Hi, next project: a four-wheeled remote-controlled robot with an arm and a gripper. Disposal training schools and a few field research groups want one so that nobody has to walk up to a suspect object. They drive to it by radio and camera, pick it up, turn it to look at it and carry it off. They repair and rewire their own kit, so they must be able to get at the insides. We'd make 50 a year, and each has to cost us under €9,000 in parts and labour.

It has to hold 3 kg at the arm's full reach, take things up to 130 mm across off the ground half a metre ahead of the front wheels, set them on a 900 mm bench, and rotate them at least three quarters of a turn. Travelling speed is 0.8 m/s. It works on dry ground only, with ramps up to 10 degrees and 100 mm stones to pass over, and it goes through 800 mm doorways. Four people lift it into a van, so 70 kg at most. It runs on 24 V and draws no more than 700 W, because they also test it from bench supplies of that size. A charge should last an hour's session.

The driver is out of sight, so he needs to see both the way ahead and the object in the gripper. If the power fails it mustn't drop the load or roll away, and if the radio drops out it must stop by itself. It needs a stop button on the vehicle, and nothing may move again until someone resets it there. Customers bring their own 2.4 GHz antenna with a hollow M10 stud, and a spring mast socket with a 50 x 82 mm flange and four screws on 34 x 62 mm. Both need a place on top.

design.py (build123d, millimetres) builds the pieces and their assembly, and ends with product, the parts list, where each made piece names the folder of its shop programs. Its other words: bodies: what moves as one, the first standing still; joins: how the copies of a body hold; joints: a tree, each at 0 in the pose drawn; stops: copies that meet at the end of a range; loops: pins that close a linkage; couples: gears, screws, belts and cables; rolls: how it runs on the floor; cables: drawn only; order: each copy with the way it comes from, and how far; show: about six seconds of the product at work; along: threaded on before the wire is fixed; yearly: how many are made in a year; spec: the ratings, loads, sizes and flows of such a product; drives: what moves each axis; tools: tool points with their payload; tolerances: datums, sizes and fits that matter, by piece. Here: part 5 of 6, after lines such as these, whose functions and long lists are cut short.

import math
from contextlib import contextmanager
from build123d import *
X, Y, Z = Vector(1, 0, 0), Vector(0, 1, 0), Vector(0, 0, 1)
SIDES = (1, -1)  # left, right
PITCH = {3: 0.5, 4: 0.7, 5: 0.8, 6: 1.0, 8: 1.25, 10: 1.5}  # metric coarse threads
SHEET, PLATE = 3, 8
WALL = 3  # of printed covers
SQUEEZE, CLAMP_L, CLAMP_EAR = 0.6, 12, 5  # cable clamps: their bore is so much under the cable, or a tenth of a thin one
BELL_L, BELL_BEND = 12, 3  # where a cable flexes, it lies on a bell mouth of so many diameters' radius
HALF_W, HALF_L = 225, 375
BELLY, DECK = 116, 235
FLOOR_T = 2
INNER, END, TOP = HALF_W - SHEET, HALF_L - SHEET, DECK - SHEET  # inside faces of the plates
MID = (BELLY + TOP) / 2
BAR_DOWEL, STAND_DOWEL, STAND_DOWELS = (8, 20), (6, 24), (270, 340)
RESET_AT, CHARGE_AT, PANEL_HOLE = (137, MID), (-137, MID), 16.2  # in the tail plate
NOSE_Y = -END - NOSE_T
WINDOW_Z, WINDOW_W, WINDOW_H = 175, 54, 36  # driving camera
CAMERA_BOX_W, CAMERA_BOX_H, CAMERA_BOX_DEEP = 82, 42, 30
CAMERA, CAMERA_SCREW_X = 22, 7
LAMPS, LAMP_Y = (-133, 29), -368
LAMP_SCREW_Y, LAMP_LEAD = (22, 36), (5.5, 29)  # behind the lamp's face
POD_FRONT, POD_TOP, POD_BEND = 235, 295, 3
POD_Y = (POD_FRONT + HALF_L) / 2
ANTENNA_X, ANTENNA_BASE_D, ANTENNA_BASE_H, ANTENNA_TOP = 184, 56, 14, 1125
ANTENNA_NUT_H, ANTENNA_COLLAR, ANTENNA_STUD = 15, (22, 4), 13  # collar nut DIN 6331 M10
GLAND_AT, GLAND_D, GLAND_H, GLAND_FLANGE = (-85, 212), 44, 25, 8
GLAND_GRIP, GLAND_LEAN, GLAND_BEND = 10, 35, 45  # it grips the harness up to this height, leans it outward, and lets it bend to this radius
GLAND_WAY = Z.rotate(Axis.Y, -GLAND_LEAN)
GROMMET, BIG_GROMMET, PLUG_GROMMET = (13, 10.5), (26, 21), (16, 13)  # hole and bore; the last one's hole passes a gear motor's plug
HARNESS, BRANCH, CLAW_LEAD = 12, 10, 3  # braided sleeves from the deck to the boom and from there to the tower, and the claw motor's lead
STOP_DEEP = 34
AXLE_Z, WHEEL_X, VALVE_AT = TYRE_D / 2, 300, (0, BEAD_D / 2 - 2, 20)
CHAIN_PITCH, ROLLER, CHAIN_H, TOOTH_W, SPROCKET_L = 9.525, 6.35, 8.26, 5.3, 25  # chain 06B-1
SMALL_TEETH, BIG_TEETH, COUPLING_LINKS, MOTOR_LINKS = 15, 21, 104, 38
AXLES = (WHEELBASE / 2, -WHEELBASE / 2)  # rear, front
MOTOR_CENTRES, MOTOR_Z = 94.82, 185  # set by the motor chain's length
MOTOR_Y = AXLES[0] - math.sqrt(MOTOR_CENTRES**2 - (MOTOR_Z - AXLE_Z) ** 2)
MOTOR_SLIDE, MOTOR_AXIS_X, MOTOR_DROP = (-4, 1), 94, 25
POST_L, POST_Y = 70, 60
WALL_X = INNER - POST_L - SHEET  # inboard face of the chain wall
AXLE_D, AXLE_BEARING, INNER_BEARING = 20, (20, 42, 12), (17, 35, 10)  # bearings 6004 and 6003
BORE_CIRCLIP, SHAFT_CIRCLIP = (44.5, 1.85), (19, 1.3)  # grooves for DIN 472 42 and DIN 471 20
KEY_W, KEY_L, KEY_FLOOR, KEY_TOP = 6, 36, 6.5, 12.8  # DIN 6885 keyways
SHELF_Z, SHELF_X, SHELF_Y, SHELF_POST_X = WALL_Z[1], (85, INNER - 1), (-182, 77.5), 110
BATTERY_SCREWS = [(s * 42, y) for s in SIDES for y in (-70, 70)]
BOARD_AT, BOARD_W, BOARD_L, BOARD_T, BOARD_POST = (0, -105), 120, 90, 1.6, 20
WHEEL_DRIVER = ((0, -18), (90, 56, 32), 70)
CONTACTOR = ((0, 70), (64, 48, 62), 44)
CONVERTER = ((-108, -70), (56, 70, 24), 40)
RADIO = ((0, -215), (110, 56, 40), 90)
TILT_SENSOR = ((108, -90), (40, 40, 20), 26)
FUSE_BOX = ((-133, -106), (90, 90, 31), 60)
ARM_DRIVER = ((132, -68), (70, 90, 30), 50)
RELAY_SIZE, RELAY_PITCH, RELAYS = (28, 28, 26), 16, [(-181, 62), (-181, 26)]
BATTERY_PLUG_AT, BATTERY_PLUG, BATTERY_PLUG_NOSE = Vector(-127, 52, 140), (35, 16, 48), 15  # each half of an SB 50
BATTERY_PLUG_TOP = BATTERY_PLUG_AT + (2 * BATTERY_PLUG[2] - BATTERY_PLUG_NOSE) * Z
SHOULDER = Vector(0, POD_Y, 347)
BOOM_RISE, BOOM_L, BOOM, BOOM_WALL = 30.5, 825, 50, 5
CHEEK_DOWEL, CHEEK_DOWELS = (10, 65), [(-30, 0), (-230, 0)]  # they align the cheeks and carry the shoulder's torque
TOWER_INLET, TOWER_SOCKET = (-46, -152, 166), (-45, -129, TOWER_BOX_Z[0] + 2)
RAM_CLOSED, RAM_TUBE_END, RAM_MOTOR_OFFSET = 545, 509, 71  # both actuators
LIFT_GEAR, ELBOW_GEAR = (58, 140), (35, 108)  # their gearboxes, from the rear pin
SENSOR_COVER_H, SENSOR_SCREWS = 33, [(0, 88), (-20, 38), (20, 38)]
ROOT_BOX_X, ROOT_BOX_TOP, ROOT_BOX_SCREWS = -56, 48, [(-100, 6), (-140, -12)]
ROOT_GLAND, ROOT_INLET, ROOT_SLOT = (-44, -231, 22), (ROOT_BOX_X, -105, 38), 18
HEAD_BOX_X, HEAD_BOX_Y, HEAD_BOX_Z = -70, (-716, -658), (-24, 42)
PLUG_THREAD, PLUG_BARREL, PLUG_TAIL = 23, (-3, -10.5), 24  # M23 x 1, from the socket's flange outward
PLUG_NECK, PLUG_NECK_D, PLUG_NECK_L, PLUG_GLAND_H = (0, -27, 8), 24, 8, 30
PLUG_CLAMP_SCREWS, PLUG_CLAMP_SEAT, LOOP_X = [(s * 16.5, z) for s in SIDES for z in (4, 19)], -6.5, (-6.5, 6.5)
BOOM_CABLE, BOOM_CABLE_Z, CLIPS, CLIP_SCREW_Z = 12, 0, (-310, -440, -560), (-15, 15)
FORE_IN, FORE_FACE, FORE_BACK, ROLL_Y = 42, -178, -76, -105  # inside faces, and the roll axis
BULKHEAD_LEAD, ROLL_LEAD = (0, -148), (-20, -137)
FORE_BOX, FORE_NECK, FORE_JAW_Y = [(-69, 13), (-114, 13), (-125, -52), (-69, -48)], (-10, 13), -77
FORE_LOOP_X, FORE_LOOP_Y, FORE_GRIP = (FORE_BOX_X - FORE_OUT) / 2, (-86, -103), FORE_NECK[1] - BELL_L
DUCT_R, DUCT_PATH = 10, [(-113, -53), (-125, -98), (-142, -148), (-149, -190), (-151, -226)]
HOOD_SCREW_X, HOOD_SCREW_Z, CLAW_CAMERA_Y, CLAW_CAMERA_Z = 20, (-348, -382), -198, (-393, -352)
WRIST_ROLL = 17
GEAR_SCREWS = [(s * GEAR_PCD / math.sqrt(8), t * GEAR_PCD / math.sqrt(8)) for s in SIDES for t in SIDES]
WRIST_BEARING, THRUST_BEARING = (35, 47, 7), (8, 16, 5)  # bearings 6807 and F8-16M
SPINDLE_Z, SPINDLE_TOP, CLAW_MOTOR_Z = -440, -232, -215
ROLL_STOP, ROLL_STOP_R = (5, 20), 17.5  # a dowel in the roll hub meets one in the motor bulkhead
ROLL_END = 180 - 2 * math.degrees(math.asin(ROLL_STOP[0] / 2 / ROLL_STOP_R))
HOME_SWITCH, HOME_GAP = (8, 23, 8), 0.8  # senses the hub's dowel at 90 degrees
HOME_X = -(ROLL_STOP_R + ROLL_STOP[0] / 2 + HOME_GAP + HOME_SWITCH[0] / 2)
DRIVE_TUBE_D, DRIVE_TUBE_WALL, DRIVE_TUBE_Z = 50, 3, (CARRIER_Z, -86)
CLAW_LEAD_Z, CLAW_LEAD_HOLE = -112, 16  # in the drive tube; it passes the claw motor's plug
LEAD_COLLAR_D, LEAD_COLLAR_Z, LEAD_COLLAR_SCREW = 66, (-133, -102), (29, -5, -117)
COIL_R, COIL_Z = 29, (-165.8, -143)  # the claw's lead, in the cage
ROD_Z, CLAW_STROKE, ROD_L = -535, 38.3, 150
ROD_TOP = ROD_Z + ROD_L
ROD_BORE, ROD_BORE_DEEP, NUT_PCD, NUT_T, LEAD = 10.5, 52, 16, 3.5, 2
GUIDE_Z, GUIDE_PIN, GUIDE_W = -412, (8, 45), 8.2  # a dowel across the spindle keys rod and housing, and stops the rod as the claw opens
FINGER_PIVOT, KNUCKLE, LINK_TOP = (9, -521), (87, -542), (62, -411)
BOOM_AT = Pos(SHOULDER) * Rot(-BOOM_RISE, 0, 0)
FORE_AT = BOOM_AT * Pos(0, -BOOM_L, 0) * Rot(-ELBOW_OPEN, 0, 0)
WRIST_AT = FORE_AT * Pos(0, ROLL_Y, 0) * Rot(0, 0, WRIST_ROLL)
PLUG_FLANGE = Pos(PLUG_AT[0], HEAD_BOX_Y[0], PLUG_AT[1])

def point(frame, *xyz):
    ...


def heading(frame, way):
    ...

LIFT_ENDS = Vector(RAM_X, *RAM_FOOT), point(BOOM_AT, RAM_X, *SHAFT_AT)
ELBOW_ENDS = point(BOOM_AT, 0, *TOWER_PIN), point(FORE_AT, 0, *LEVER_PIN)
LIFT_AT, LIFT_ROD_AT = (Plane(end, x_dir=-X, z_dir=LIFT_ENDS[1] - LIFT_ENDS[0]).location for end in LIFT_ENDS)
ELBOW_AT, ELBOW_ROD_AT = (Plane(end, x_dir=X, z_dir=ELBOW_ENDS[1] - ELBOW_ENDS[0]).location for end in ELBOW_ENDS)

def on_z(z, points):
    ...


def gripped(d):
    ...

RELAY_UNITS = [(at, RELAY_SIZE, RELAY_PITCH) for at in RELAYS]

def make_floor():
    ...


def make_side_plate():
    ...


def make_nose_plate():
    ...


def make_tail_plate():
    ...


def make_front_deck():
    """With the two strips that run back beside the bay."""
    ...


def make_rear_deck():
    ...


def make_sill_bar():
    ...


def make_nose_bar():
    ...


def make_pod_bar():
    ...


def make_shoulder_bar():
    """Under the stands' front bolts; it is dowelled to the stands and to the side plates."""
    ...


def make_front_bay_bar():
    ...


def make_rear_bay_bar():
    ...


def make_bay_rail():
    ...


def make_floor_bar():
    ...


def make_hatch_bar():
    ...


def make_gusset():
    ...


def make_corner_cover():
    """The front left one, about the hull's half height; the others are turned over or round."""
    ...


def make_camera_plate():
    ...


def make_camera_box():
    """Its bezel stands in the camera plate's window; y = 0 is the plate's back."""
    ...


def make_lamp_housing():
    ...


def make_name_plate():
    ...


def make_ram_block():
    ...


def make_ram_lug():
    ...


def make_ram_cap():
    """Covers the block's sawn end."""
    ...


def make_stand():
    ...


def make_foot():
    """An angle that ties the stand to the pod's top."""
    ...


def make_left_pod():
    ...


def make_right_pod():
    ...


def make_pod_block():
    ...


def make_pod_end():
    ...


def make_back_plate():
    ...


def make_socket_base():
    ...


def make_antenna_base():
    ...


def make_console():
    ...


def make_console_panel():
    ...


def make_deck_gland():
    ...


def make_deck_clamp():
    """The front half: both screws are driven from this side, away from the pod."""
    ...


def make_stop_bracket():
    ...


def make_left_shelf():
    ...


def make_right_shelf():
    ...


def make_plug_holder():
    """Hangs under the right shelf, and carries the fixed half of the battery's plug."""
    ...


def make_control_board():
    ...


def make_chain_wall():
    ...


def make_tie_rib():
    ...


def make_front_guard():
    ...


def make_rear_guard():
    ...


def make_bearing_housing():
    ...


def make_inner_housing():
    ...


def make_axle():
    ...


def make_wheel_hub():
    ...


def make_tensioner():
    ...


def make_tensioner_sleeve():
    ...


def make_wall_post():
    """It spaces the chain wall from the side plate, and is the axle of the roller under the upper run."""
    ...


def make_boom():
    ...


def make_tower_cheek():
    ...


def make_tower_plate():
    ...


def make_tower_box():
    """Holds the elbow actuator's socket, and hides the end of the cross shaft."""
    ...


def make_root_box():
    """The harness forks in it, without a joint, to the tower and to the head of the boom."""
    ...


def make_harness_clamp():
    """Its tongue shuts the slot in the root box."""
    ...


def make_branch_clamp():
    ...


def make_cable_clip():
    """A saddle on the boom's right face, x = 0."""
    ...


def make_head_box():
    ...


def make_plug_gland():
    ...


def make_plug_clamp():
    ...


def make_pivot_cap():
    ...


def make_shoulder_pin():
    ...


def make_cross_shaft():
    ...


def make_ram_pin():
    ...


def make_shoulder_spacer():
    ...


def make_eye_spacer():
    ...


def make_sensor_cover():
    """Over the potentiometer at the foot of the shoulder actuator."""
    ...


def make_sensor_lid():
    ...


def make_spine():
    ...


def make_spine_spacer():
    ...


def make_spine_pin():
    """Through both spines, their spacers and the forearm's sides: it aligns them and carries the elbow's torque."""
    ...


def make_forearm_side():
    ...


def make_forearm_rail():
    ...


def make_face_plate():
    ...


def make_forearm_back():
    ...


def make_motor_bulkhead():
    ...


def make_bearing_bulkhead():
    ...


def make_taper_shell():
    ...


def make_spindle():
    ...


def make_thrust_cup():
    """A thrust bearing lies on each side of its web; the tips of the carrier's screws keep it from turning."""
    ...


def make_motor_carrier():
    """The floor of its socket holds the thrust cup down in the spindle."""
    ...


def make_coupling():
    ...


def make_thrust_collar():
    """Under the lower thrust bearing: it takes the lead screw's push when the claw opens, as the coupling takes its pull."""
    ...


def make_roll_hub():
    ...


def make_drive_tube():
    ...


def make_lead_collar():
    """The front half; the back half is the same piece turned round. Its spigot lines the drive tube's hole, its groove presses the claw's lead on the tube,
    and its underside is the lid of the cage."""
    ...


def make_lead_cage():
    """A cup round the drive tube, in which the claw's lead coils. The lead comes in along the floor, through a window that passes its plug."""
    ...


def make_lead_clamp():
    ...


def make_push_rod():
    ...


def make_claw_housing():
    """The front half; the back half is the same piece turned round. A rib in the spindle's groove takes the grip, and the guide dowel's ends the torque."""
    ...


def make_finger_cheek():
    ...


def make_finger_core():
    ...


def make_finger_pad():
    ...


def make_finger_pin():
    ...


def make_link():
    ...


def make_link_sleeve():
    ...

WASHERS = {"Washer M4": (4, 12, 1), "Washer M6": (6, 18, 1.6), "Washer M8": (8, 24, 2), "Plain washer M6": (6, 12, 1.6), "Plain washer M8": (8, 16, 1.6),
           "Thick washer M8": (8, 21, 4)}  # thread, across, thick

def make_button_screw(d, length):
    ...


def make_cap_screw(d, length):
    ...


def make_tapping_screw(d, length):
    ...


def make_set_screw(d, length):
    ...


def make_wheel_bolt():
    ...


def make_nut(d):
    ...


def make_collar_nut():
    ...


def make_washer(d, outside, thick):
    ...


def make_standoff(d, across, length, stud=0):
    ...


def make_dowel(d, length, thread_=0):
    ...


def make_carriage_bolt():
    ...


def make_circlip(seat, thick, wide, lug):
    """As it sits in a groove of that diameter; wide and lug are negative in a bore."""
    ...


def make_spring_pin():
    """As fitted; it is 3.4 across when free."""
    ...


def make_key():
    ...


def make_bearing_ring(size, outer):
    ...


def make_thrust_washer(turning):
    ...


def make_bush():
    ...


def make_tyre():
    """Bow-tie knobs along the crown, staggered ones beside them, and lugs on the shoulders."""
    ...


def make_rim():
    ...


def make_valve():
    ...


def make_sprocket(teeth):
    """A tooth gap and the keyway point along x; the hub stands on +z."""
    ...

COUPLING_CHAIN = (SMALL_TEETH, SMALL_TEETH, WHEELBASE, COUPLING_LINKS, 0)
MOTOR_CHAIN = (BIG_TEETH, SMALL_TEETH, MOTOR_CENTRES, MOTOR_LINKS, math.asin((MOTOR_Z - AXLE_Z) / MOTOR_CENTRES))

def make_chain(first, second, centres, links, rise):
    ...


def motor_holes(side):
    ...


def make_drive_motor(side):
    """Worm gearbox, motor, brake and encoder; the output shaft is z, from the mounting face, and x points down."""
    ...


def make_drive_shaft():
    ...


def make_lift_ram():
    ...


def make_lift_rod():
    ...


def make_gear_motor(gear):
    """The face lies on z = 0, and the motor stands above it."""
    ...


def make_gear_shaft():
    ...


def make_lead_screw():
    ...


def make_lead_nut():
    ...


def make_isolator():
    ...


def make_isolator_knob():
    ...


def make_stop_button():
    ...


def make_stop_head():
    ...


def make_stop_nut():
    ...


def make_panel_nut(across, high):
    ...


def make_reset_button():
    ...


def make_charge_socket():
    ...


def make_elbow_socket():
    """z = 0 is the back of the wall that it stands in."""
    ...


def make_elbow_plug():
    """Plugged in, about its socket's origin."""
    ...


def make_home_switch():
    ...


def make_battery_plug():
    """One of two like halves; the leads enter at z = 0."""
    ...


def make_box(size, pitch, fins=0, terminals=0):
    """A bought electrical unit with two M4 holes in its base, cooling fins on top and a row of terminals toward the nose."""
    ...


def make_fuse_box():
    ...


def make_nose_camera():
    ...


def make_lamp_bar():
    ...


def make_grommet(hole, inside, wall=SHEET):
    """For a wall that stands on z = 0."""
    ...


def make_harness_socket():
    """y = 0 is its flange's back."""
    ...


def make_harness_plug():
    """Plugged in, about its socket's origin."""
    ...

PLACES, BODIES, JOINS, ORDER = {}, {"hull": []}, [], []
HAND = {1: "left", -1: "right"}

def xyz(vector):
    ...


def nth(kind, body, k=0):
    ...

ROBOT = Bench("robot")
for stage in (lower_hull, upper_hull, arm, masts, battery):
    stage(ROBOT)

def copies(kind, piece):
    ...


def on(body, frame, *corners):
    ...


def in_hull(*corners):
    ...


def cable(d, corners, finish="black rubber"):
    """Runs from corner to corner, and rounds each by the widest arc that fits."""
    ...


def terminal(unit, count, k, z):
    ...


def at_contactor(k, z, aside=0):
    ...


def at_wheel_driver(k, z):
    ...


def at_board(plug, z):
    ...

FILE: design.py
def on_shelf(unit, k, y):
    at = terminal(unit, 6, k, SHELF_Z + FLOOR_T) - Vector(0, 3, 0.5)
    return [tuple(at), (at.X, y, at.Z)]


RED = "#8c1d18 plastic"
PLUS_X, MINUS_X = (BATTERY_PLUG_AT.X + s * 8 for s in SIDES)
PLUG_Y, PLUG_LOW, PLUG_HIGH = BATTERY_PLUG_AT.Y, BATTERY_PLUG_AT.Z, BATTERY_PLUG_TOP.Z
cable(6, in_hull((-10, 139, 181.5), (-10, 112, 181.5), (-66, PLUG_Y, 186), (-82, PLUG_Y, 240), (PLUS_X, PLUG_Y, 240), (PLUS_X, PLUG_Y, PLUG_HIGH)), RED)
cable(6, in_hull((-30, 139, 181.5), (-30, 116, 181.5), (-56, 72, 194), (-88, 70, 248), (MINUS_X, PLUG_Y, 248), (MINUS_X, PLUG_Y, PLUG_HIGH)))
cable(6, in_hull((PLUS_X, PLUG_Y, PLUG_LOW), (PLUS_X, PLUG_Y, 121), (-70, 102, 121), (20, 102, 121), (20, 102, 209), (20, 213, 209), (136, 213, 207), (136, 213, 226), (136, 213, 251)))
cable(6, in_hull((136, 222, 260), (136, 222, 226), (136, 222, 207), (10, 222, 207), (10, 104, 207), (-60, 4, 200), (-70, -30, 212), (-110, -30, 212), (-110, -61, 212)))
cable(6, in_hull((MINUS_X, PLUG_Y, PLUG_LOW), (MINUS_X, PLUG_Y, 121), (MINUS_X, 100, 121), (-102, 62, 150), (-94, 4, 176), (-76, -14, 176), (-76, -14, 222), (-132, -14, 222),
                 (-132, -61, 215)))
cable(4, in_hull((CHARGE_AT[0], HALF_L - 19, MID), (CHARGE_AT[0], 332, MID), (CHARGE_AT[0], 332, 212), (-30, 332, 212), (-30, 290, 202), (-30, 90, 202),
                 (-56, 10, 212), (-96, 2, 205), (-96, -61, 205)))
cable(3, in_hull((RESET_AT[0], HALF_L - 33, MID), (RESET_AT[0], 330, MID), (RESET_AT[0], 330, 212), (0, 330, 212), (0, 290, 201), (0, 110, 201),
                 *at_board("reset", 184)[::-1]))
cable(6, in_hull(*on_shelf(FUSE_BOX, 5, -195), (-52, -195, 205), (-60, -60, 186), *at_contactor(0, 190)[::-1]))
cable(6, in_hull(*at_contactor(1, 182), *at_wheel_driver(2, 182)[::-1]))
cable(6, in_hull(*on_shelf(FUSE_BOX, 4, -206), (-30, -206, 200), *at_wheel_driver(3, 204)[::-1]))
cable(4, in_hull(*on_shelf(FUSE_BOX, 0, -176), (-130, -176, 206), (-70, -176, 206), (-66, -40, 198), *at_contactor(2, 200)[::-1]))
cable(4, in_hull(*at_contactor(3, 196, 2), (66, -60, 214), (66, -140, 218), *on_shelf(ARM_DRIVER, 0, -140)[::-1]))
cable(4, in_hull(*on_shelf(FUSE_BOX, 3, -216), (0, -228, 196), *on_shelf(ARM_DRIVER, 1, -205)[::-1]))
cable(4, in_hull(*at_contactor(3, 172, -2), (-20, -70, 168), (-32, -100, 176), (-26, -141, 176), (-26, -141, 137.6)))
cable(4, in_hull(*on_shelf(FUSE_BOX, 2, -226), (-34, -215, 182), *at_board("supply", 182)[::-1]))
cable(5, in_hull(*on_shelf(FUSE_BOX, 1, -205), (-96, -205, 168), (-96, -140, 134), (-96, -105, 134)))
cable(4, in_hull((-86, -105, 130), (-86, -140, 138), (-84, -215, 140), (-55, -215, 140)))
cable(4, in_hull((-100, -35, 130), (-100, -5, 140), (-72, -5, 170), (-72, 26, 205), (-88, 26, 205), (-167, 26, 205)))
cable(4, in_hull(*at_board("radio", 170), (-8, -172, 170), (-8, -172, 144), (-8, -187, 144)))
cable(4, in_hull(*at_board("wheel driver", 166), (45, -69, 166), (66, -40, 150), (66, -18, 134), (45, -18, 134)))
cable(4, in_hull(*at_board("arm driver", 210), (74, -80, 210), (97, -80, 210)))
cable(3, in_hull(*at_board("relays", 190), (-70, -100, 222), (-76, 34, 225), (-150, 34, 222), (-167, 34, 222)))
cable(3, in_hull((100, -110, 126), (100, -141, 126), (66, -141, 158), *at_board("tilt", 158)[::-1]))
cable(3, in_hull(*at_board("stop", 214), (40, 20, 214), (70, 66, 180), (134, 66, 180), (134, 66, DECK - STOP_DEEP)))
cable(3, in_hull((138, 75, DECK - STOP_DEEP), (138, 75, 168), (32, 75, 168)))
cable(4, in_hull((RELAYS[1][0], 40, 208), (RELAYS[0][0], 48, 208)))
for side, hand in HAND.items():
    for k, y in ((5, 170), (4, 182)):
        x = side * (50 - 5 * (5 - k))
        cable(4, in_hull(*at_wheel_driver(k if side > 0 else 5 - k, 176), (x, 60, 192), (x, 130, 214), (x, y, 216), (side * MOTOR_AXIS_X, y, 216), (side * MOTOR_AXIS_X, y, 190)))
    cable(4, in_hull(*at_board(f"{hand} brake", 192), (side * 40, 40, 202), (side * 40, 317, 202), (side * MOTOR_AXIS_X, 317, 202), (side * MOTOR_AXIS_X, 317, 179)))
for lamp, start in zip(LAMPS, ([(-195, 62, 212), (-204, 62, 212), (-204, 34, 212), (-198, 12, 220.5), (-198, -22, 220.5), (-192, -50, 212), (-192, -300, 212)],
                               [(-186, 12, 221), (-186, -24, 221), (-186, -50, 212), (-186, -300, 212)])):
    x, y = lamp + LAMP_LEAD[0], LAMP_Y + LAMP_LEAD[1]
    cable(2, in_hull(*start, (x, y, 212), (x, y, DECK), (x, y, DECK + 7), (x, LAMP_Y + 10, DECK + 7)))
cable(3, in_hull((0, -243, 140), (0, -275, 140), (0, -305, WINDOW_Z - 7), (0, NOSE_Y + CAMERA_BOX_DEEP - WALL, WINDOW_Z - 7)))
cable(4, in_hull((44, -187, 146), (44, -168, 146), (74, -150, 165), (74, 40, 184), (30, 100, 202), (30, POD_Y, 202),
                 *[(ANTENNA_X, POD_Y, z) for z in (206, TOP, POD_TOP + ANTENNA_NUT_H - ANTENNA_STUD)]))
cable(7, in_hull(*on_shelf(ARM_DRIVER, 3, -150), (180, -190, 240)) + on("lift ram", LIFT_AT, (0, -62, 122), (0, -28, 122)))
IN_GLAND = Plane((*GLAND_AT, DECK + GLAND_GRIP), x_dir=Y.cross(GLAND_WAY), z_dir=GLAND_WAY).location
SLEEVE_END = -18
for d, start, (u, v), lane in zip((6, 5, 3), (at_board("harness", 200), [*on_shelf(ARM_DRIVER, 2, -165), (40, -165, 214)], [(20, -187, 146), (20, -165, 150), (20, -160, 190)]),
                                  [(0, -2.5), (0, 3), (3.8, 0.6)], (-22, -14, -6)):
    cable(d, in_hull(*start, (lane, 40, 216), (lane, GLAND_AT[1] + v, 208)) + on("hull", IN_GLAND, (u, v, SLEEVE_END - 26), (u, v, SLEEVE_END)))

ON_BOOM, ON_FOREARM = ("boom", BOOM_AT), ("forearm", FORE_AT)
_, ROOT_Y, ROOT_Z = ROOT_INLET
cable(HARNESS, on("hull", IN_GLAND, (0, 0, SLEEVE_END), (0, 0, 50)) + in_hull((-186, 215, 345)) + on(*ON_BOOM, (-140, ROOT_Y, ROOT_Z), ROOT_INLET))
cable(6, on(*ON_BOOM, (ROOT_BOX_X, ROOT_Y, ROOT_Z - 2.5), (-37.5, ROOT_Y, ROOT_Z - 2.5), (-37.5, -160, 0), (-42, -215, BOOM_CABLE_Z - 1), (-42, -243, BOOM_CABLE_Z - 1)))
cable(5, on(*ON_BOOM, (ROOT_BOX_X, ROOT_Y, ROOT_Z + 3), (-40, ROOT_Y, ROOT_Z + 3), (-42, -150, 11), (-47, -200, 5), (*ROOT_GLAND[:2], 5), ROOT_GLAND))
TOWER_X, TOWER_Y, TOWER_Z = TOWER_INLET
cable(BRANCH, on(*ON_BOOM, ROOT_GLAND, (*ROOT_GLAND[:2], 56), (TOWER_X, -262, 112), (TOWER_X, -232, TOWER_Z), (TOWER_X, TOWER_Y + 6, TOWER_Z)))
cable(5, on(*ON_BOOM, (TOWER_X, TOWER_Y + 6, TOWER_Z + 1.5), (*TOWER_SOCKET[:2], TOWER_Z + 1.5), Vector(TOWER_SOCKET) + 12 * Z))
cable(5, on(*ON_BOOM, Vector(TOWER_SOCKET) - 40 * Z, (*TOWER_SOCKET[:2], 72), (-62, -190, 72)) + on("elbow ram", ELBOW_AT, (-62, 10, 60), (-29, 10, 60)))
CLIP_X = -(BOOM + BOOM_CABLE - SQUEEZE) / 2
cable(BOOM_CABLE, on(*ON_BOOM, *[(x, y, BOOM_CABLE_Z) for x, y in ((-42, -243), (-42, -254), (CLIP_X, -278), (CLIP_X, -600), (-33, -640), (-33, HEAD_BOX_Y[1] - 2), (-33, -674))],
                     (-41, HEAD_BOX_Y[0] + PLUG_TAIL, 6)))
for x, y, top, high in zip(LOOP_X, FORE_LOOP_Y, (130, 136), (64, 60)):
    neck = PLUG_FLANGE.position + PLUG_NECK + x * X
    cable(BOOM_CABLE, on(*ON_BOOM, *[neck + z * Z for z in (PLUG_NECK_L, PLUG_GLAND_H - BELL_L, 69)], (neck.X - 5, -835, top))
          + on(*ON_FOREARM, *[(FORE_LOOP_X, y, z) for z in (high, FORE_GRIP, FORE_NECK[0])]))
EXIT_Y, EXIT_Z = DUCT_PATH[-1]


def down_the_duct(loop_, shift, out):
    """From the end of an elbow loop to the inside of the forearm, in a lane beside the duct's middle."""
    y, x = FORE_LOOP_Y[loop_] + shift, -50.4 - out
    return [(FORE_LOOP_X - out, y, FORE_NECK[0]), (FORE_LOOP_X - out, y, -16), *[(x, y + shift, z) for y, z in [(-110, -46), *DUCT_PATH[1:-1]]],
            (x - 1, EXIT_Y + shift, EXIT_Z + 14), (x - 1, EXIT_Y + shift, EXIT_Z - 0.8 - out)]


cable(3, on(*ON_FOREARM, *down_the_duct(1, -3, 0), (0, EXIT_Y - 3, EXIT_Z), (0, -168, -175), (0, -186, -152), (0, -186, -114), (*ROLL_LEAD, -104), (*ROLL_LEAD, -50),
            (0, -131, -20), (0, -133, 74), (0, -111, 74), (0, -114.5, 57)))
cable(2, on(*ON_FOREARM, *down_the_duct(1, 0, -1.8), (-34, EXIT_Y, EXIT_Z + 1), (-35, -140, -100), (HOME_X - 1, -133, -79),
            (HOME_X - 1, ROLL_Y + HOME_SWITCH[0] / 2 - HOME_SWITCH[1], -79)))
cable(3, on(*ON_FOREARM, *down_the_duct(0, 0, 1.8), (0, EXIT_Y, EXIT_Z - 2.6), (*BULKHEAD_LEAD, -250), (*BULKHEAD_LEAD, -344), (0, CLAW_CAMERA_Y, -341),
            (0, CLAW_CAMERA_Y, CLAW_CAMERA_Z[1])))
# The claw's lead is clamped on the cage and under the collar. Between them it lies in 6.7 turns on the cage's floor; over the roll's range
# they open to R30.9 and close to R27, clear of the cage's wall and of the drive tube.
COIL_CORNERS, COIL_STEP = 53, 45
COIL = [Vector(-COIL_R / math.cos(math.radians(COIL_STEP / 2)), 0, COIL_Z[0] + (COIL_Z[1] - COIL_Z[0]) * k / (COIL_CORNERS - 1)).rotate(Axis.Z, -COIL_STEP * (k + 0.5)) + ROLL_Y * Y
        for k in range(COIL_CORNERS)]
UNDER_COLLAR, CLAW_PLUG_Y = -(DRIVE_TUBE_D + gripped(CLAW_LEAD)) / 2, 9.5
cable(CLAW_LEAD, on(*ON_FOREARM, *down_the_duct(0, 3, 0), (-COIL_R, EXIT_Y + 3, EXIT_Z - 0.8), (-COIL_R, -153, COIL_Z[0]), (-COIL_R, ROLL_Y - 24 - CLAMP_L, COIL_Z[0]), *COIL)
      + on("wrist", WRIST_AT, (0, -28, COIL_Z[1]), *[(0, UNDER_COLLAR, z) for z in (LEAD_COLLAR_Z[0], CLAW_LEAD_Z - 6, CLAW_LEAD_Z + 1)],
           (0, CLAW_PLUG_Y, CLAW_LEAD_Z + 14), (0, CLAW_PLUG_Y, CLAW_LEAD_Z)))

# ================================================================ what the pieces are
ALLOY, SHEET_ALLOY, STAINLESS, STEEL, BRASS = "aluminium 6061-T6", "aluminium 5052-H32", "stainless steel 304", "steel C45", "brass C360"
TAN, BROWN, BLACK, GREY = "#c99b52 paint", "#a4573b plastic", "#1c1c1e plastic", "#8d9296 plastic"
MADE = [
    (SHEET_ALLOY, TAN, "Side plate, Nose plate, Tail plate, Front deck, Rear deck, Camera plate, Left pod, Right pod, Back plate, Socket plate, "
     "Console panel, Tower plate, Sensor lid, Hood lid, Forearm side, Face plate"),
    (SHEET_ALLOY, "aluminium", "Gusset, Name plate"),
    (SHEET_ALLOY, "black paint", "Floor, Hatch, Chain wall, Left shelf, Right shelf, Stop bracket, Forearm back"),
    (ALLOY, TAN, "Stand, Foot, Ram block, Boom, Tower cheek, Spine"),
    (ALLOY, "aluminium", "Sill bar, Nose bar, Pod bar, Shoulder bar, Front bay bar, Rear bay bar, Bay rail, Floor bar, Hatch bar, Tie rib, Bearing housing, "
     "Inner housing, Tensioner sleeve, Wall post, Wheel hub, Spine spacer, Forearm rail, Motor bulkhead, Bearing bulkhead, Spindle, Thrust cup, Motor carrier"),
    (ALLOY, "#33363a paint", "Drive tube, Pivot cap"),
    (STEEL, "zinc steel", "Axle, Ram pin, Lever pin, Spine pin, Finger pin, Coupling, Thrust collar, Roll hub"),
    ("alloy steel 42CrMo4", "zinc steel", "Shoulder pin, Elbow pin, Cross shaft"),
    (STAINLESS, "stainless steel", "Ram lug, Finger cheek, Link"),
    (BRASS, "brass", "Push rod, Link sleeve"),
    ("rubber NR", "#66655f rubber", "Finger pad"),
    ("acetal (POM)", BLACK, "Tensioner, Shoulder spacer, Eye spacer"),
    ("PA12", BROWN, "Corner cover, Lamp housing, Ram cap, Pod end, Pod block, Socket base, Antenna base, Console, Deck gland, Deck clamp, Tower box, Root box, Harness clamp, "
     "Branch clamp, Head box, Plug gland, Plug clamp, Sensor cover, Rod hood, Taper shell, Top cap, Bulge cover, Face cover, Forearm box, Forearm jaw, Duct, Claw housing"),
    ("PA12", BLACK, "Camera box, Cable clip, Front guard, Rear guard, Plug holder, Lead cage, Lead clamp, Lead collar"),
    ("PA12", "#66655f plastic", "Camera pod, Finger core"),
    ("PA12", "white plastic", "Upper hood, Lower hood"),
    ("FR4", BLACK, "Control board"),
]
STANDARDS = {"Screw": "ISO7380", "Cap screw": "ISO4762", "Set screw": "ISO4026", "Tapping screw": "TAPPING", "Lock nut": "ISO10511", "Plain washer": "ISO7089",
             "Dowel": "ISO2338"}
FINISHES = {"Lock nut": "zinc steel", "Plain washer": "zinc steel", "Dowel": "bright steel", "Screw M5x35": "zinc steel", "Screw M8x25": "zinc steel"}


def thread(d, points, way, depth, male=False, pitch=1):
    return [{"male": male, "d": d, "pitch": PITCH.get(d, pitch), "from": xyz(at), "to": xyz(Vector(at) + depth * way)} for at in points]


def bought(name, material, finish, grams, threads=None):
    return {"bought": name, "material": material, "finish": finish, "grams": grams, **({"threads": threads} if threads else {})}


def box(name, unit, finish, grams):
    return bought(name, "ABS" if "plastic" in finish else "aluminium", finish, grams, thread(4, [(s * unit[2] / 2, 0, 0) for s in SIDES], Z, 8))


def post(name, d, length, grams, stud=0):
    foot = thread(d, [(0, 0, 0)], -Z, stud, True) if stud else thread(d, [(0, 0, 0)], Z, 2.5 * d)
    return bought(name, "brass", "brass", grams, foot + thread(d, [(0, 0, length)], -Z, 2.5 * d))


WHEEL = "pneumatic wheel 13 x 5.00-6, knobby tyre on a steel rim"
DRIVE_MOTOR = "worm gear motor 24 V 200 W, 45:1, 67 rpm, 18 N m, 32 N m peak, with spring brake and encoder, {} hand"
LIFT_RAM = "electric linear actuator 24 V 6 A, 2500 N, 12 mm/s, stroke 300, self-locking, with adjustable end switches and potentiometer"
ELBOW_RAM = "electric linear actuator 24 V 4 A, 1500 N, 10 mm/s, stroke 300, self-locking, with adjustable end switches and potentiometer"
ROLL_MOTOR = "planetary gear motor 36 mm, 24 V 15 W, 630:1, 10 rpm, 5 N m, with encoder"
CLAW_MOTOR = "planetary gear motor 36 mm, 24 V 15 W, 27:1, 200 rpm, 0.6 N m, with encoder"
LEAD_SCREW = "lead screw Tr8 x 2 with a plain, cross-drilled end and a flanged bronze nut"
ISOLATOR, STOP = "rotary battery isolator 48 V 100 A", "emergency stop button 22 mm, latching, 2 NC, 24 V 3 A"
SOCKET, ANTENNA = "spring mast socket with flange and clamping lever", "spring-mounted antenna 2.4 GHz, hollow M10 stud"
THRUST, BATTERY_CONNECTOR = "thrust ball bearing F8-16M, 8 x 16 x 5, static rating 4.9 kN", "two-pole battery connector SB 50, 50 A"
BOUGHT = {
    "Tyre": bought(WHEEL, "rubber", "black rubber", 1350),
    "Rim": bought(WHEEL, "mild steel", "#555d5c paint", 800),
    "Valve": bought(WHEEL, "rubber", "black rubber", 8),
    "Wheel bolt": {"bought": "ISO4017 M8x16"},
    "Bar dowel": bought("dowel pin with a pulling thread ISO 8735 8 x 20, hardened steel", "steel", "bright steel", 7),
    "Washer M8": bought("large or penny washer ISO7093 M8, 24 x 2, zinc steel", "mild steel", "zinc steel", 6.2),
    "Washer M6": bought("large or penny washer ISO7093 M6, 18 x 1.6, zinc steel", "mild steel", "zinc steel", 2.8),
    "Washer M4": bought("large or penny washer ISO7093 M4, 12 x 1, zinc steel", "mild steel", "zinc steel", 0.8),
    "Thick washer M8": bought("heavy washer DIN 7349 8.4 x 21 x 4, zinc steel", "mild steel", "zinc steel", 9.1),
    "Carriage bolt": bought("carriage bolt DIN 603 M8 x 90, 8.8", "steel", "zinc steel", 36, thread(8, [(0, 0, -68)], -Z, 22, True)),
    "Hanger": bought("shoulder screw DIN 923 M4, shoulder 5.5 x 2.5", "stainless steel", "stainless steel", 1.9, thread(4, [(0, 0, 0)], -Z, 5, True)),
    "Thumb screw": bought("knurled thumb screw DIN 464 M5 x 16", "steel", "blackened steel", 16, thread(5, [(0, 0, 0)], -Z, 16, True)),
    "Shaft circlip": bought("external circlip DIN 471 20 x 1.2", "spring steel", "blackened steel", 1.3) | {"flexible": True},
    "Bore circlip": bought("internal circlip DIN 472 42 x 1.75", "spring steel", "blackened steel", 5.4) | {"flexible": True},
    "Collar nut": bought("collar nut DIN6331 M10, steel", "steel", "blackened steel", 22, thread(10, [(0, 0, 0)], Z, ANTENNA_NUT_H)),
    "Spring pin": bought("slotted spring pin ISO 8752 3 x 16, heavy duty, 6.32 kN", "spring steel", "blackened steel", 0.6),
    "Key": bought("parallel key DIN6885 A 6 x 6 x 36, steel C45", STEEL, "bright steel", 9.8),
    "Bush": bought("flanged composite bush 16 x 18 x 12, flange 24", "steel", "zinc steel", 6),
    "Board post": post("brass hexagon spacer M3 x 20, tapped at both ends", 3, BOARD_POST, 3.5),
    "Shelf post": post("brass hexagon spacer M4 x 70, with an 8 mm stud", 4, POST_L, 25, 8),
    **{f"Bearing 6004 {ring_}": bought("deep groove ball bearing 6004-2RS, 20 x 42 x 12", "bearing steel 100Cr6", "bright steel", grams) for ring_, grams in (("inner", 22), ("outer", 47))},
    **{f"Bearing 6003 {ring_}": bought("deep groove ball bearing 6003-2RS, 17 x 35 x 10", "bearing steel 100Cr6", "bright steel", grams) for ring_, grams in (("inner", 13), ("outer", 26))},
    **{f"Bearing 6807 {ring_}": bought("deep groove ball bearing 6807-2RS C3, 35 x 47 x 7", "bearing steel 100Cr6", "bright steel", grams) for ring_, grams in (("inner", 11), ("outer", 18))},
    **{f"Thrust {ring_} washer": bought(THRUST, "bearing steel 100Cr6", "bright steel", grams) for ring_, grams in (("shaft", 2.6), ("housing", 1.5))},
    **{f"Sprocket {teeth}": bought(f"sprocket 06B-1, {teeth} teeth, bore 20, keyway 6", STEEL, "blackened steel", grams, thread(6, [(KEY_TOP, 0, SPROCKET_L / 2)], X, 4.2))
       for teeth, grams in ((SMALL_TEETH, 135), (BIG_TEETH, 200))},
    "Coupling chain": bought(f"roller chain 06B-1, {COUPLING_LINKS} links", "steel", "blackened steel", 400),
    "Motor chain": bought(f"roller chain 06B-1, {MOTOR_LINKS} links", "steel", "blackened steel", 150),
    **{f"{hand.capitalize()} drive motor": bought(DRIVE_MOTOR.format(hand), "aluminium", "black paint", 2300, thread(6, motor_holes(side), -Z, 13)) for side, hand in HAND.items()},
    **{f"{hand.capitalize()} drive shaft": bought(DRIVE_MOTOR.format(hand), "steel", "bright steel", 150) for hand in HAND.values()},
    "Lift ram": bought(LIFT_RAM, "aluminium", "black paint", 3000, thread(3, on_z(LIFT_GEAR[0], SENSOR_SCREWS), Z, 10)),
    "Lift rod": bought(LIFT_RAM, "stainless steel", "stainless steel", 600),
    "Elbow ram": bought(ELBOW_RAM, "aluminium", "black paint", 2100),
    "Elbow rod": bought(ELBOW_RAM, "stainless steel", "stainless steel", 400),
    "Roll motor": bought(ROLL_MOTOR, "steel", "zinc steel", 480, thread(3, on_z(0, GEAR_SCREWS), Z, 7)),
    "Roll motor shaft": bought(ROLL_MOTOR, "steel", "bright steel", 10),
    "Claw motor": bought(CLAW_MOTOR, "steel", "zinc steel", 370, thread(3, on_z(0, GEAR_SCREWS), Z, 7)),
    "Claw motor shaft": bought(CLAW_MOTOR, "steel", "bright steel", 10),
    "Lead screw": bought(LEAD_SCREW, "stainless steel", "stainless steel", 55),
    "Lead nut": bought(LEAD_SCREW, "phosphor bronze", "brass", 12),

    "Battery": bought("lithium-ion battery pack 24 V 20 Ah, 7 cells in series, 50 A, in a hard case with tapped inserts, with protection board, 50 A fuse and thermistor", "ABS", BLACK, 3000, thread(4, on_z(0, BATTERY_SCREWS), Z, 8)),
    "Wheel driver": box("dual motor driver 24 V, 2 x 25 A, with encoder inputs and a supply current limit that the controller sets", WHEEL_DRIVER, "black paint", 150),
    "Arm driver": box("dual motor driver 24 V, 2 x 10 A, with potentiometer inputs", ARM_DRIVER, "black paint", 130),
    "Contactor": box("two-pole contactor, 24 V coil, 2 x 50 A", CONTACTOR, BLACK, 220),
    "Converter": box("DC-DC converter 24 V to 12 V, 5 A", CONVERTER, "black paint", 110),
    "Radio": box("command and video radio 12 V 6 W", RADIO, "black paint", 180),
    "Tilt sensor": box("inclinometer 5 V, one axis, 45 degrees each way, output 0.5 to 4.5 V", TILT_SENSOR, BLACK, 40),
    "Fuse box": box("fuse box 6-way, 60 A, with minus bar", FUSE_BOX, GREY, 140),
    **{half: bought(BATTERY_CONNECTOR, "PC", GREY, 35) for half in ("Battery socket", "Battery plug")},
    "Relay": box("relay 24 V coil, 30 A", RELAY_UNITS[0], BLACK, 30),
    "Isolator": bought(ISOLATOR, "PA6", BLACK, 60),
    "Isolator knob": bought(ISOLATOR, "PA6", BLACK, 20),
    "Stop button": bought(STOP, "PA6", BLACK, 30, thread(22, [(0, 0, 0)], -Z, 13, True)),
    "Stop head": bought(STOP, "PA6", "#e3c414 plastic", 12),
    "Stop nut": bought("panel nut M22 x 1", "PA6", BLACK, 2, thread(22, [(0, 0, 0)], Z, 6)),
    "Lamp bar": bought("LED lamp bar 12 V 2 W", "PC", "#3a3632 plastic", 8),
    "Nose camera": bought("board camera 22 mm, 12 V 1 W", "ABS", BLACK, 14, thread(3, [(s * CAMERA_SCREW_X, 0, 0) for s in SIDES], -Y, 7)),
    "Claw camera": bought("bullet camera 19 mm, 12 V 1 W", "aluminium", "black paint", 25),
    "Reset button": bought("panel push button 16 mm, momentary, 1 NO, 36 V 2 A", "stainless steel", "stainless steel", 14, thread(16, [(0, 0, 0)], -Z, 15, True)),
    "Reset nut": bought("panel nut M16 x 1, 18 across flats, 3 high", "brass", "zinc steel", 2, thread(16, [(0, 0, 0)], Z, 3)),
    "Charge socket": bought("panel socket M12 A, 4 poles, 4 A each, with an M16 x 1.5 thread", "brass", "zinc steel", 18, thread(16, [(0, 0, 0)], -Z, 15, True, 1.5)),
    "Charge nut": bought("panel nut M16 x 1.5, 19 across flats, 3 high", "brass", "zinc steel", 3, thread(16, [(0, 0, 0)], Z, 3, pitch=1.5)),
    "Elbow socket": bought("round panel socket GX16, 5 poles, 5 A", "zinc", "zinc steel", 9, thread(16, [(0, 0, 0)], Z, 11.5, True)),
    "Socket nut": bought("panel nut M16 x 1, 18 across flats, 2 high", "brass", "zinc steel", 1.4, thread(16, [(0, 0, 0)], Z, 2)),
    "Elbow plug": bought("round cable plug GX16, 5 poles, 5 A, with cable clamp", "zinc", "zinc steel", 16, thread(16, [(0, 0, 4.5)], Z, 7)),
    "Home switch": bought("inductive proximity switch 8 x 8 x 23, 24 V, NPN, senses 2.5 mm", "PA6", BLACK, 4),
    **{kind: bought(f"open grommet for a {hole} mm hole in a wall of {wall} mm", "rubber", "black rubber", 1)
       for kind, (hole, _), wall in (("Grommet", GROMMET, SHEET), ("Big grommet", BIG_GROMMET, SHEET), ("Duct grommet", PLUG_GROMMET, SHEET), ("Long grommet", PLUG_GROMMET, PLATE))},
    "Harness socket": bought("flanged panel socket M23, 19 poles, 8 A, keyed", "aluminium", "aluminium", 30, thread(PLUG_THREAD, [(0, PLUG_BARREL[0], 0)], -Y, PLUG_BARREL[0] - PLUG_BARREL[1], True)),
    "Harness plug": bought("right-angle cable plug M23, 19 poles, 8 A, keyed, with a knurled coupling ring", "aluminium", "#6a6d66 paint", 55, thread(PLUG_THREAD, [(0, PLUG_BARREL[1], 0)], Y, 7)),
    "Socket flange": bought(SOCKET, "mild steel", "black paint", 140),
    "Socket spring": bought(SOCKET, "stainless steel", "stainless steel", 230),
    "Socket clamp": bought(SOCKET, "PA6", BLACK, 30),
    "Socket cup": bought(SOCKET, "brass", "#a89a74 paint", 120),
    "Antenna spring": bought(ANTENNA, "stainless steel", "stainless steel", 280, thread(10, [(0, 0, 0)], -Z, ANTENNA_STUD, True)),
    "Antenna": bought(ANTENNA, "PVC", "#596067 plastic", 140),
}
PIECES = {name: {"folder": name.lower().replace(" ", "_"), "material": material, "finish": finish} for material, finish, names in MADE for name in names.split(", ")}
PIECES |= BOUGHT
for kind in PLACES:
    family, _, size = kind.rpartition(" ")
    if kind not in PIECES:
        PIECES[kind] = {"bought": f"{STANDARDS[family]} {size}", "finish": FINISHES.get(family, FINISHES.get(kind, "blackened steel"))}

# ================================================================ motion
ROLL_AXIS, CLAW_PINS = heading(WRIST_AT, Z), heading(WRIST_AT, Y)
GRIP, PAYLOAD = point(WRIST_AT, 0, 0, -610), 3
ROLL_RANGE = [round(s * ROLL_END - WRIST_ROLL, 1) for s in SIDES[::-1]]


def joint(name, kind, on, moves, at, axis, span=None):
    return {"name": name, "type": kind, "on": on, "moves": moves, "at": xyz(at), "axis": xyz(axis), **({"range": span} if span else {})}


def loop(bodies, at, axis):
    return {"between": bodies, "at": xyz(at), "axis": xyz(axis)}


def on_claw(side, at):
    return point(WRIST_AT, side * at[0], 0, at[1])


# The controller keeps the arm within these ranges, and each actuator's end switches are set just outside them.
JOINTS = [
    joint("shoulder", "hinge", "hull", "boom", SHOULDER, -X, [-BOOM_RISE, 80 - BOOM_RISE]),
    joint("elbow", "hinge", "boom", "forearm", FORE_AT.position, -X, [-31, 67]),
    joint("wrist roll", "hinge", "forearm", "wrist", WRIST_AT.position, ROLL_AXIS, ROLL_RANGE),
    joint("claw", "slide", "wrist", "push rod", point(WRIST_AT, 0, 0, ROD_TOP), ROLL_AXIS, [0, CLAW_STROKE]),
    joint("claw screw", "hinge", "wrist", "lead screw", point(WRIST_AT, 0, 0, SPINDLE_TOP), ROLL_AXIS),
    joint("lift swing", "hinge", "hull", "lift ram", LIFT_ENDS[0], X),
    joint("lift stroke", "slide", "lift ram", "lift rod", point(LIFT_AT, 0, 0, RAM_TUBE_END), heading(LIFT_AT, Z), [-99.3, 125.6]),
    joint("elbow swing", "hinge", "boom", "elbow ram", ELBOW_ENDS[0], X),
    joint("elbow stroke", "slide", "elbow ram", "elbow rod", point(ELBOW_AT, 0, 0, RAM_TUBE_END), heading(ELBOW_AT, Z), [-104.9, 45.3]),
]
STOPS = [{"joint": "claw", "at": 0, "between": ["Push rod-1", "Dowel 8x45-1"]}, {"joint": "claw", "at": CLAW_STROKE, "between": ["Push rod-1", "Spindle-1"]}]
STOPS += [{"joint": "wrist roll", "at": at, "between": [nth("Dowel 5x20", body) for body in ("wrist", "forearm")]} for at in ROLL_RANGE]
LOOPS = [loop(["lift rod", "boom"], LIFT_ENDS[1], X), loop(["elbow rod", "forearm"], ELBOW_ENDS[1], X)]
COUPLES = [{"follows": "claw screw", "drive": "claw", "ratio": -360 / LEAD, "between": ["Lead screw-1", "Lead nut-1"], "unit": True}]
# Shoulder and elbow: torque at the shortest lever, speed at the longest. Their "brake" is the actuator's self-locking screw
DRIVES = [
    {"joint": "shoulder", "by": ["Lift ram-1", "Lift rod-1"], "rated": 245, "peak": 320, "speed": 3.6, "brake": True},
    {"joint": "elbow", "by": ["Elbow ram-1", "Elbow rod-1"], "rated": 90, "peak": 115, "speed": 5.7, "brake": True},
    {"joint": "wrist roll", "by": ["Roll motor-1", "Roll motor shaft-1"], "rated": 4, "peak": 5, "speed": 60},
    {"joint": "claw", "by": ["Claw motor-1", "Claw motor shaft-1"], "rated": 600, "peak": 900, "speed": 6.6},
]
WHEELS = []
for side, hand in HAND.items():
    rear, front, shaft = f"{hand} rear wheel", f"{hand} front wheel", f"{hand} motor shaft"
    JOINTS += [joint(body, "hinge", "hull", body, (side * x, y, z), X)
               for body, x, y, z in ((rear, HALF_W, AXLES[0], AXLE_Z), (front, HALF_W, AXLES[1], AXLE_Z), (shaft, WALL_X, MOTOR_Y, MOTOR_Z))]
    JOINTS += [joint(f"{hand} finger", "hinge", "push rod", f"{hand} finger", on_claw(side, FINGER_PIVOT), CLAW_PINS),
               joint(f"{hand} links", "hinge", "wrist", f"{hand} links", on_claw(side, LINK_TOP), CLAW_PINS)]
    LOOPS.append(loop([f"{hand} finger", f"{hand} links"], on_claw(side, KNUCKLE), CLAW_PINS))
    number = SIDES.index(side) + 1
    COUPLES += [{"follows": front, "drive": rear, "between": [nth("Sprocket 15", front), nth("Sprocket 15", rear)], "belt": f"Coupling chain-{number}"},
                {"follows": shaft, "drive": rear, "between": [nth("Sprocket 15", shaft), nth("Sprocket 21", rear)], "belt": f"Motor chain-{number}"}]
    DRIVES.append({"joint": rear, "by": [f"{hand.capitalize()} drive {part}-1" for part in ("motor", "shaft")], "rated": 25, "peak": 45, "speed": 285, "brake": True})
    WHEELS += [[body, nth("Tyre", body)] for body in (rear, front)]

SHOW = [((250, 10, 20, 0, 0), 1.3), ((250, -10, -6, -WRIST_ROLL, 0), 1.3), ((250, -10, -6, -WRIST_ROLL, 32), 0.8), ((250, 40, 30, 130, 32), 1.8), ((0, 20, 10, 0, 32), 1.3)]

if __name__ == "__main__":
    assembly = Compound(children=[
        *copies("Floor", make_floor()),  # Floor
        *copies("Sill bar", make_sill_bar()),  # Sill bar
        *copies("Floor bar", make_floor_bar()),  # Floor bar
        *copies("Hatch bar", make_hatch_bar()),  # Hatch bar
        *copies("Screw M4x10", make_button_screw(4, 10)),  # Screw M4x10
        *copies("Wheel driver", make_box(*WHEEL_DRIVER[1:], fins=8, terminals=6)),  # Wheel driver
        *copies("Contactor", make_box(*CONTACTOR[1:], terminals=4)),  # Contactor
        *copies("Converter", make_box(*CONVERTER[1:], fins=6)),  # Converter
        *copies("Radio", make_box(*RADIO[1:], fins=10)),  # Radio
        *copies("Tilt sensor", make_box(*TILT_SENSOR[1:])),  # Tilt sensor
        *copies("Screw M4x8", make_button_screw(4, 8)),  # Screw M4x8
        *copies("Board post", make_standoff(3, 5.5, BOARD_POST)),  # Board post
        *copies("Screw M3x8", make_button_screw(3, 8)),  # Screw M3x8
        *copies("Control board", make_control_board()),  # Control board
        *copies("Screw M3x6", make_button_screw(3, 6)),  # Screw M3x6
        *copies("Side plate", make_side_plate()),  # Side plate
        *copies("Bearing housing", make_bearing_housing()),  # Bearing housing
        *copies("Screw M5x16", make_button_screw(5, 16)),  # Screw M5x16
        *copies("Axle", make_axle()),  # Axle
        *copies("Bearing 6004 inner", make_bearing_ring(AXLE_BEARING, False)),  # Bearing 6004 inner
        *copies("Bearing 6004 outer", make_bearing_ring(AXLE_BEARING, True)),  # Bearing 6004 outer
        *copies("Shaft circlip", make_circlip(SHAFT_CIRCLIP[0], 1.2, 2.6, 4)),  # Shaft circlip
        *copies("Bore circlip", make_circlip(BORE_CIRCLIP[0], 1.75, -4.1, -5.9)),  # Bore circlip
        *copies("Key", make_key()),  # Key
        *copies("Sprocket 15", make_sprocket(SMALL_TEETH)),  # Sprocket 15
        *copies("Set screw M6x6", make_set_screw(6, 6)),  # Set screw M6x6
        *copies("Sprocket 21", make_sprocket(BIG_TEETH)),  # Sprocket 21
        *copies("Coupling chain", make_chain(*COUPLING_CHAIN)),  # Coupling chain
        *copies("Tie rib", make_tie_rib()),  # Tie rib
        *copies("Wall post", make_wall_post()),  # Wall post
        *copies("Screw M5x12", make_button_screw(5, 12)),  # Screw M5x12
        *copies("Chain wall", make_chain_wall()),  # Chain wall
        *copies("Inner housing", make_inner_housing()),  # Inner housing
        *copies("Bearing 6003 inner", make_bearing_ring(INNER_BEARING, False)),  # Bearing 6003 inner
        *copies("Bearing 6003 outer", make_bearing_ring(INNER_BEARING, True)),  # Bearing 6003 outer
        *copies("Thick washer M8", make_washer(*WASHERS["Thick washer M8"])),  # Thick washer M8
        *copies("Screw M8x16", make_button_screw(8, 16)),  # Screw M8x16
        *copies("Tensioner sleeve", make_tensioner_sleeve()),  # Tensioner sleeve
        *copies("Tensioner", make_tensioner()),  # Tensioner
        *copies("Carriage bolt", make_carriage_bolt()),  # Carriage bolt
        *copies("Plain washer M8", make_washer(*WASHERS["Plain washer M8"])),  # Plain washer M8
        *copies("Lock nut M8", make_nut(8)),  # Lock nut M8
        *copies("Left drive motor", make_drive_motor(1)),  # Left drive motor
        *copies("Left drive shaft", make_drive_shaft()),  # Left drive shaft
        *copies("Motor chain", make_chain(*MOTOR_CHAIN)),  # Motor chain
        *copies("Plain washer M6", make_washer(*WASHERS["Plain washer M6"])),  # Plain washer M6
        *copies("Screw M6x16", make_button_screw(6, 16)),  # Screw M6x16
        *copies("Front guard", make_front_guard()),  # Front guard
        *copies("Rear guard", make_rear_guard()),  # Rear guard
        *copies("Tapping screw 2.9x9.5", make_tapping_screw(2.9, 9.5)),  # Tapping screw 2.9x9.5
        *copies("Right drive motor", make_drive_motor(-1)),  # Right drive motor
        *copies("Right drive shaft", make_drive_shaft()),  # Right drive shaft
        *copies("Shelf post", make_standoff(4, 7, POST_L, 8)),  # Shelf post
        *copies("Left shelf", make_left_shelf()),  # Left shelf
        *copies("Arm driver", make_box(*ARM_DRIVER[1:], fins=6, terminals=6)),  # Arm driver
        *copies("Right shelf", make_right_shelf()),  # Right shelf
        *copies("Fuse box", make_fuse_box()),  # Fuse box
        *copies("Relay", make_box(RELAY_SIZE, RELAY_PITCH)),  # Relay
        *copies("Plug holder", make_plug_holder()),  # Plug holder
        *copies("Battery socket", make_battery_plug()),  # Battery socket
        *copies("Battery plug", make_battery_plug()),  # Battery plug
        *copies("Tapping screw 2.9x22", make_tapping_screw(2.9, 22)),  # Tapping screw 2.9x22
        *copies("Rear deck", make_rear_deck()),  # Rear deck
        *copies("Pod bar", make_pod_bar()),  # Pod bar
        *copies("Shoulder bar", make_shoulder_bar()),  # Shoulder bar
        *copies("Rear bay bar", make_rear_bay_bar()),  # Rear bay bar
        *copies("Left pod", make_left_pod()),  # Left pod
        *copies("Pod end", make_pod_end()),  # Pod end
        *copies("Tapping screw 4.2x13", make_tapping_screw(4.2, 13)),  # Tapping screw 4.2x13
        *copies("Foot", make_foot()),  # Foot
        *copies("Lock nut M5", make_nut(5)),  # Lock nut M5
        *copies("Pod block", make_pod_block()),  # Pod block
        *copies("Stand", make_stand()),  # Stand
        *copies("Dowel 6x24", make_dowel(*STAND_DOWEL)),  # Dowel 6x24
        *copies("Antenna base", make_antenna_base()),  # Antenna base
        *copies("Collar nut", make_collar_nut()),  # Collar nut
        *copies("Cap screw M6x45", make_cap_screw(6, 45)),  # Cap screw M6x45
        *copies("Right pod", make_right_pod()),  # Right pod
        *copies("Socket base", make_socket_base()),  # Socket base
        *copies("Back plate", make_back_plate()),  # Back plate
        *copies("Grommet", make_grommet(*GROMMET)),  # Grommet
        *copies("Big grommet", make_grommet(*BIG_GROMMET)),  # Big grommet
        *copies("Console", make_console()),  # Console
        *copies("Console panel", make_console_panel()),  # Console panel
        *copies("Isolator", make_isolator()),  # Isolator
        *copies("Isolator knob", make_isolator_knob()),  # Isolator knob
        *copies("Deck gland", make_deck_gland()),  # Deck gland
        *copies("Deck clamp", make_deck_clamp()),  # Deck clamp
        *copies("Tapping screw 2.9x13", make_tapping_screw(2.9, 13)),  # Tapping screw 2.9x13
        *copies("Stop bracket", make_stop_bracket()),  # Stop bracket
        *copies("Stop button", make_stop_button()),  # Stop button
        *copies("Stop head", make_stop_head()),  # Stop head
        *copies("Stop nut", make_stop_nut()),  # Stop nut
        *copies("Front deck", make_front_deck()),  # Front deck
        *copies("Nose bar", make_nose_bar()),  # Nose bar
        *copies("Front bay bar", make_front_bay_bar()),  # Front bay bar
        *copies("Bay rail", make_bay_rail()),  # Bay rail
        *copies("Washer M4", make_washer(*WASHERS["Washer M4"])),  # Washer M4
        *copies("Gusset", make_gusset()),  # Gusset
        *copies("Ram block", make_ram_block()),  # Ram block
        *copies("Cap screw M6x40", make_cap_screw(6, 40)),  # Cap screw M6x40
        *copies("Cap screw M6x25", make_cap_screw(6, 25)),  # Cap screw M6x25
        *copies("Ram cap", make_ram_cap()),  # Ram cap
        *copies("Ram lug", make_ram_lug()),  # Ram lug
        *copies("Lamp housing", make_lamp_housing()),  # Lamp housing
        *copies("Lamp bar", make_lamp_bar()),  # Lamp bar
        *copies("Name plate", make_name_plate()),  # Name plate
        *copies("Bar dowel", make_dowel(*BAR_DOWEL, 5)),  # Bar dowel
        *copies("Corner cover", make_corner_cover()),  # Corner cover
        *copies("Camera box", make_camera_box()),  # Camera box
        *copies("Nose camera", make_nose_camera()),  # Nose camera
        *copies("Camera plate", make_camera_plate()),  # Camera plate
        *copies("Nose plate", make_nose_plate()),  # Nose plate
        *copies("Tapping screw 6.3x19", make_tapping_screw(6.3, 19)),  # Tapping screw 6.3x19
        *copies("Tail plate", make_tail_plate()),  # Tail plate
        *copies("Reset button", make_reset_button()),  # Reset button
        *copies("Reset nut", make_panel_nut(18, 3)),  # Reset nut
        *copies("Charge socket", make_charge_socket()),  # Charge socket
        *copies("Charge nut", make_panel_nut(19, 3)),  # Charge nut
        *copies("Tapping screw 6.3x16", make_tapping_screw(6.3, 16)),  # Tapping screw 6.3x16
        *copies("Wheel hub", make_wheel_hub()),  # Wheel hub
        *copies("Washer M8", make_washer(*WASHERS["Washer M8"])),  # Washer M8
        *copies("Tyre", make_tyre()),  # Tyre
        *copies("Rim", make_rim()),  # Rim
        *copies("Valve", make_valve()),  # Valve
        *copies("Wheel bolt", make_wheel_bolt()),  # Wheel bolt
        *copies("Boom", make_boom()),  # Boom
        *copies("Tower cheek", make_tower_cheek()),  # Tower cheek
        *copies("Bush", make_bush()),  # Bush
        *copies("Dowel 10x65", make_dowel(*CHEEK_DOWEL)),  # Dowel 10x65
        *copies("Cross shaft", make_cross_shaft()),  # Cross shaft
        *copies("Cap screw M6x75", make_cap_screw(6, 75)),  # Cap screw M6x75
        *copies("Lock nut M6", make_nut(6)),  # Lock nut M6
        *copies("Tower plate", make_tower_plate()),  # Tower plate
        *copies("Tower box", make_tower_box()),  # Tower box
        *copies("Elbow socket", make_elbow_socket()),  # Elbow socket
        *copies("Socket nut", make_panel_nut(18, 2)),  # Socket nut
        *copies("Branch clamp", make_branch_clamp()),  # Branch clamp
        *copies("Elbow plug", make_elbow_plug()),  # Elbow plug
        *copies("Root box", make_root_box()),  # Root box
        *copies("Screw M4x30", make_button_screw(4, 30)),  # Screw M4x30
        *copies("Harness clamp", make_harness_clamp()),  # Harness clamp
        *copies("Cable clip", make_cable_clip()),  # Cable clip
        *copies("Head box", make_head_box()),  # Head box
        *copies("Cap screw M3x45", make_cap_screw(3, 45)),  # Cap screw M3x45
        *copies("Harness socket", make_harness_socket()),  # Harness socket
        *copies("Harness plug", make_harness_plug()),  # Harness plug
        *copies("Plug gland", make_plug_gland()),  # Plug gland
        *copies("Plug clamp", make_plug_clamp()),  # Plug clamp
        *copies("Shoulder spacer", make_shoulder_spacer()),  # Shoulder spacer
        *copies("Shoulder pin", make_shoulder_pin()),  # Shoulder pin
        *copies("Pivot cap", make_pivot_cap()),  # Pivot cap
        *copies("Screw M8x25", make_button_screw(8, 25)),  # Screw M8x25
        *copies("Lift ram", make_lift_ram()),  # Lift ram
        *copies("Lift rod", make_lift_rod()),  # Lift rod
        *copies("Sensor cover", make_sensor_cover()),  # Sensor cover
        *copies("Sensor lid", make_sensor_lid()),  # Sensor lid
        *copies("Eye spacer", make_eye_spacer()),  # Eye spacer
        *copies("Ram pin", make_ram_pin()),  # Ram pin
        *copies("Washer M6", make_washer(*WASHERS["Washer M6"])),  # Washer M6
        *copies("Screw M6x12", make_button_screw(6, 12)),  # Screw M6x12
        *copies("Spindle", make_spindle()),  # Spindle
        *copies("Bearing bulkhead", make_bearing_bulkhead()),  # Bearing bulkhead
        *copies("Bearing 6807 inner", make_bearing_ring(WRIST_BEARING, False)),  # Bearing 6807 inner
        *copies("Bearing 6807 outer", make_bearing_ring(WRIST_BEARING, True)),  # Bearing 6807 outer
        *copies("Lead screw", make_lead_screw()),  # Lead screw
        *copies("Coupling", make_coupling()),  # Coupling
        *copies("Spring pin", make_spring_pin()),  # Spring pin
        *copies("Thrust shaft washer", make_thrust_washer(True)),  # Thrust shaft washer
        *copies("Thrust housing washer", make_thrust_washer(False)),  # Thrust housing washer
        *copies("Thrust cup", make_thrust_cup()),  # Thrust cup
        *copies("Thrust collar", make_thrust_collar()),  # Thrust collar
        *copies("Motor carrier", make_motor_carrier()),  # Motor carrier
        *copies("Claw motor", make_gear_motor(27)),  # Claw motor
        *copies("Claw motor shaft", make_gear_shaft()),  # Claw motor shaft
        *copies("Cap screw M3x20", make_cap_screw(3, 20)),  # Cap screw M3x20
        *copies("Set screw M4x5", make_set_screw(4, 5)),  # Set screw M4x5
        *copies("Drive tube", make_drive_tube()),  # Drive tube
        *copies("Lead cage", make_lead_cage()),  # Lead cage
        *copies("Lead clamp", make_lead_clamp()),  # Lead clamp
        *copies("Lead collar", make_lead_collar()),  # Lead collar
        *copies("Motor bulkhead", make_motor_bulkhead()),  # Motor bulkhead
        *copies("Dowel 5x20", make_dowel(*ROLL_STOP)),  # Dowel 5x20
        *copies("Home switch", make_home_switch()),  # Home switch
        *copies("Screw M3x16", make_button_screw(3, 16)),  # Screw M3x16
        *copies("Long grommet", make_grommet(*PLUG_GROMMET, PLATE)),  # Long grommet
        *copies("Roll motor", make_gear_motor(47)),  # Roll motor
        *copies("Roll motor shaft", make_gear_shaft()),  # Roll motor shaft
        *copies("Cap screw M3x12", make_cap_screw(3, 12)),  # Cap screw M3x12
        *copies("Roll hub", make_roll_hub()),  # Roll hub
        *copies("Screw M4x16", make_button_screw(4, 16)),  # Screw M4x16
        *copies("Screw M4x12", make_button_screw(4, 12)),  # Screw M4x12
        *copies("Push rod", make_push_rod()),  # Push rod
        *copies("Lead nut", make_lead_nut()),  # Lead nut
        *copies("Cap screw M3x8", make_cap_screw(3, 8)),  # Cap screw M3x8
        *copies("Dowel 8x45", make_dowel(*GUIDE_PIN)),  # Dowel 8x45
        *copies("Claw housing", make_claw_housing()),  # Claw housing
        *copies("Finger core", make_finger_core()),  # Finger core
        *copies("Finger cheek", make_finger_cheek()),  # Finger cheek
        *copies("Screw M4x25", make_button_screw(4, 25)),  # Screw M4x25
        *copies("Lock nut M4", make_nut(4)),  # Lock nut M4
        *copies("Finger pad", make_finger_pad()),  # Finger pad
        *copies("Finger pin", make_finger_pin()),  # Finger pin
        *copies("Link sleeve", make_link_sleeve()),  # Link sleeve
        *copies("Link", make_link()),  # Link
        *copies("Screw M5x35", make_button_screw(5, 35)),  # Screw M5x35
        *copies("Forearm side", make_forearm_side()),  # Forearm side
        *copies("Forearm rail", make_forearm_rail()),  # Forearm rail
        *copies("Spine", make_spine()),  # Spine
        *copies("Spine pin", make_spine_pin()),  # Spine pin
        *copies("Spine spacer", make_spine_spacer()),  # Spine spacer
        *copies("Forearm back", make_forearm_back()),  # Forearm back
        *copies("Face plate", make_face_plate()),  # Face plate
        *copies("Taper shell", make_taper_shell()),  # Taper shell
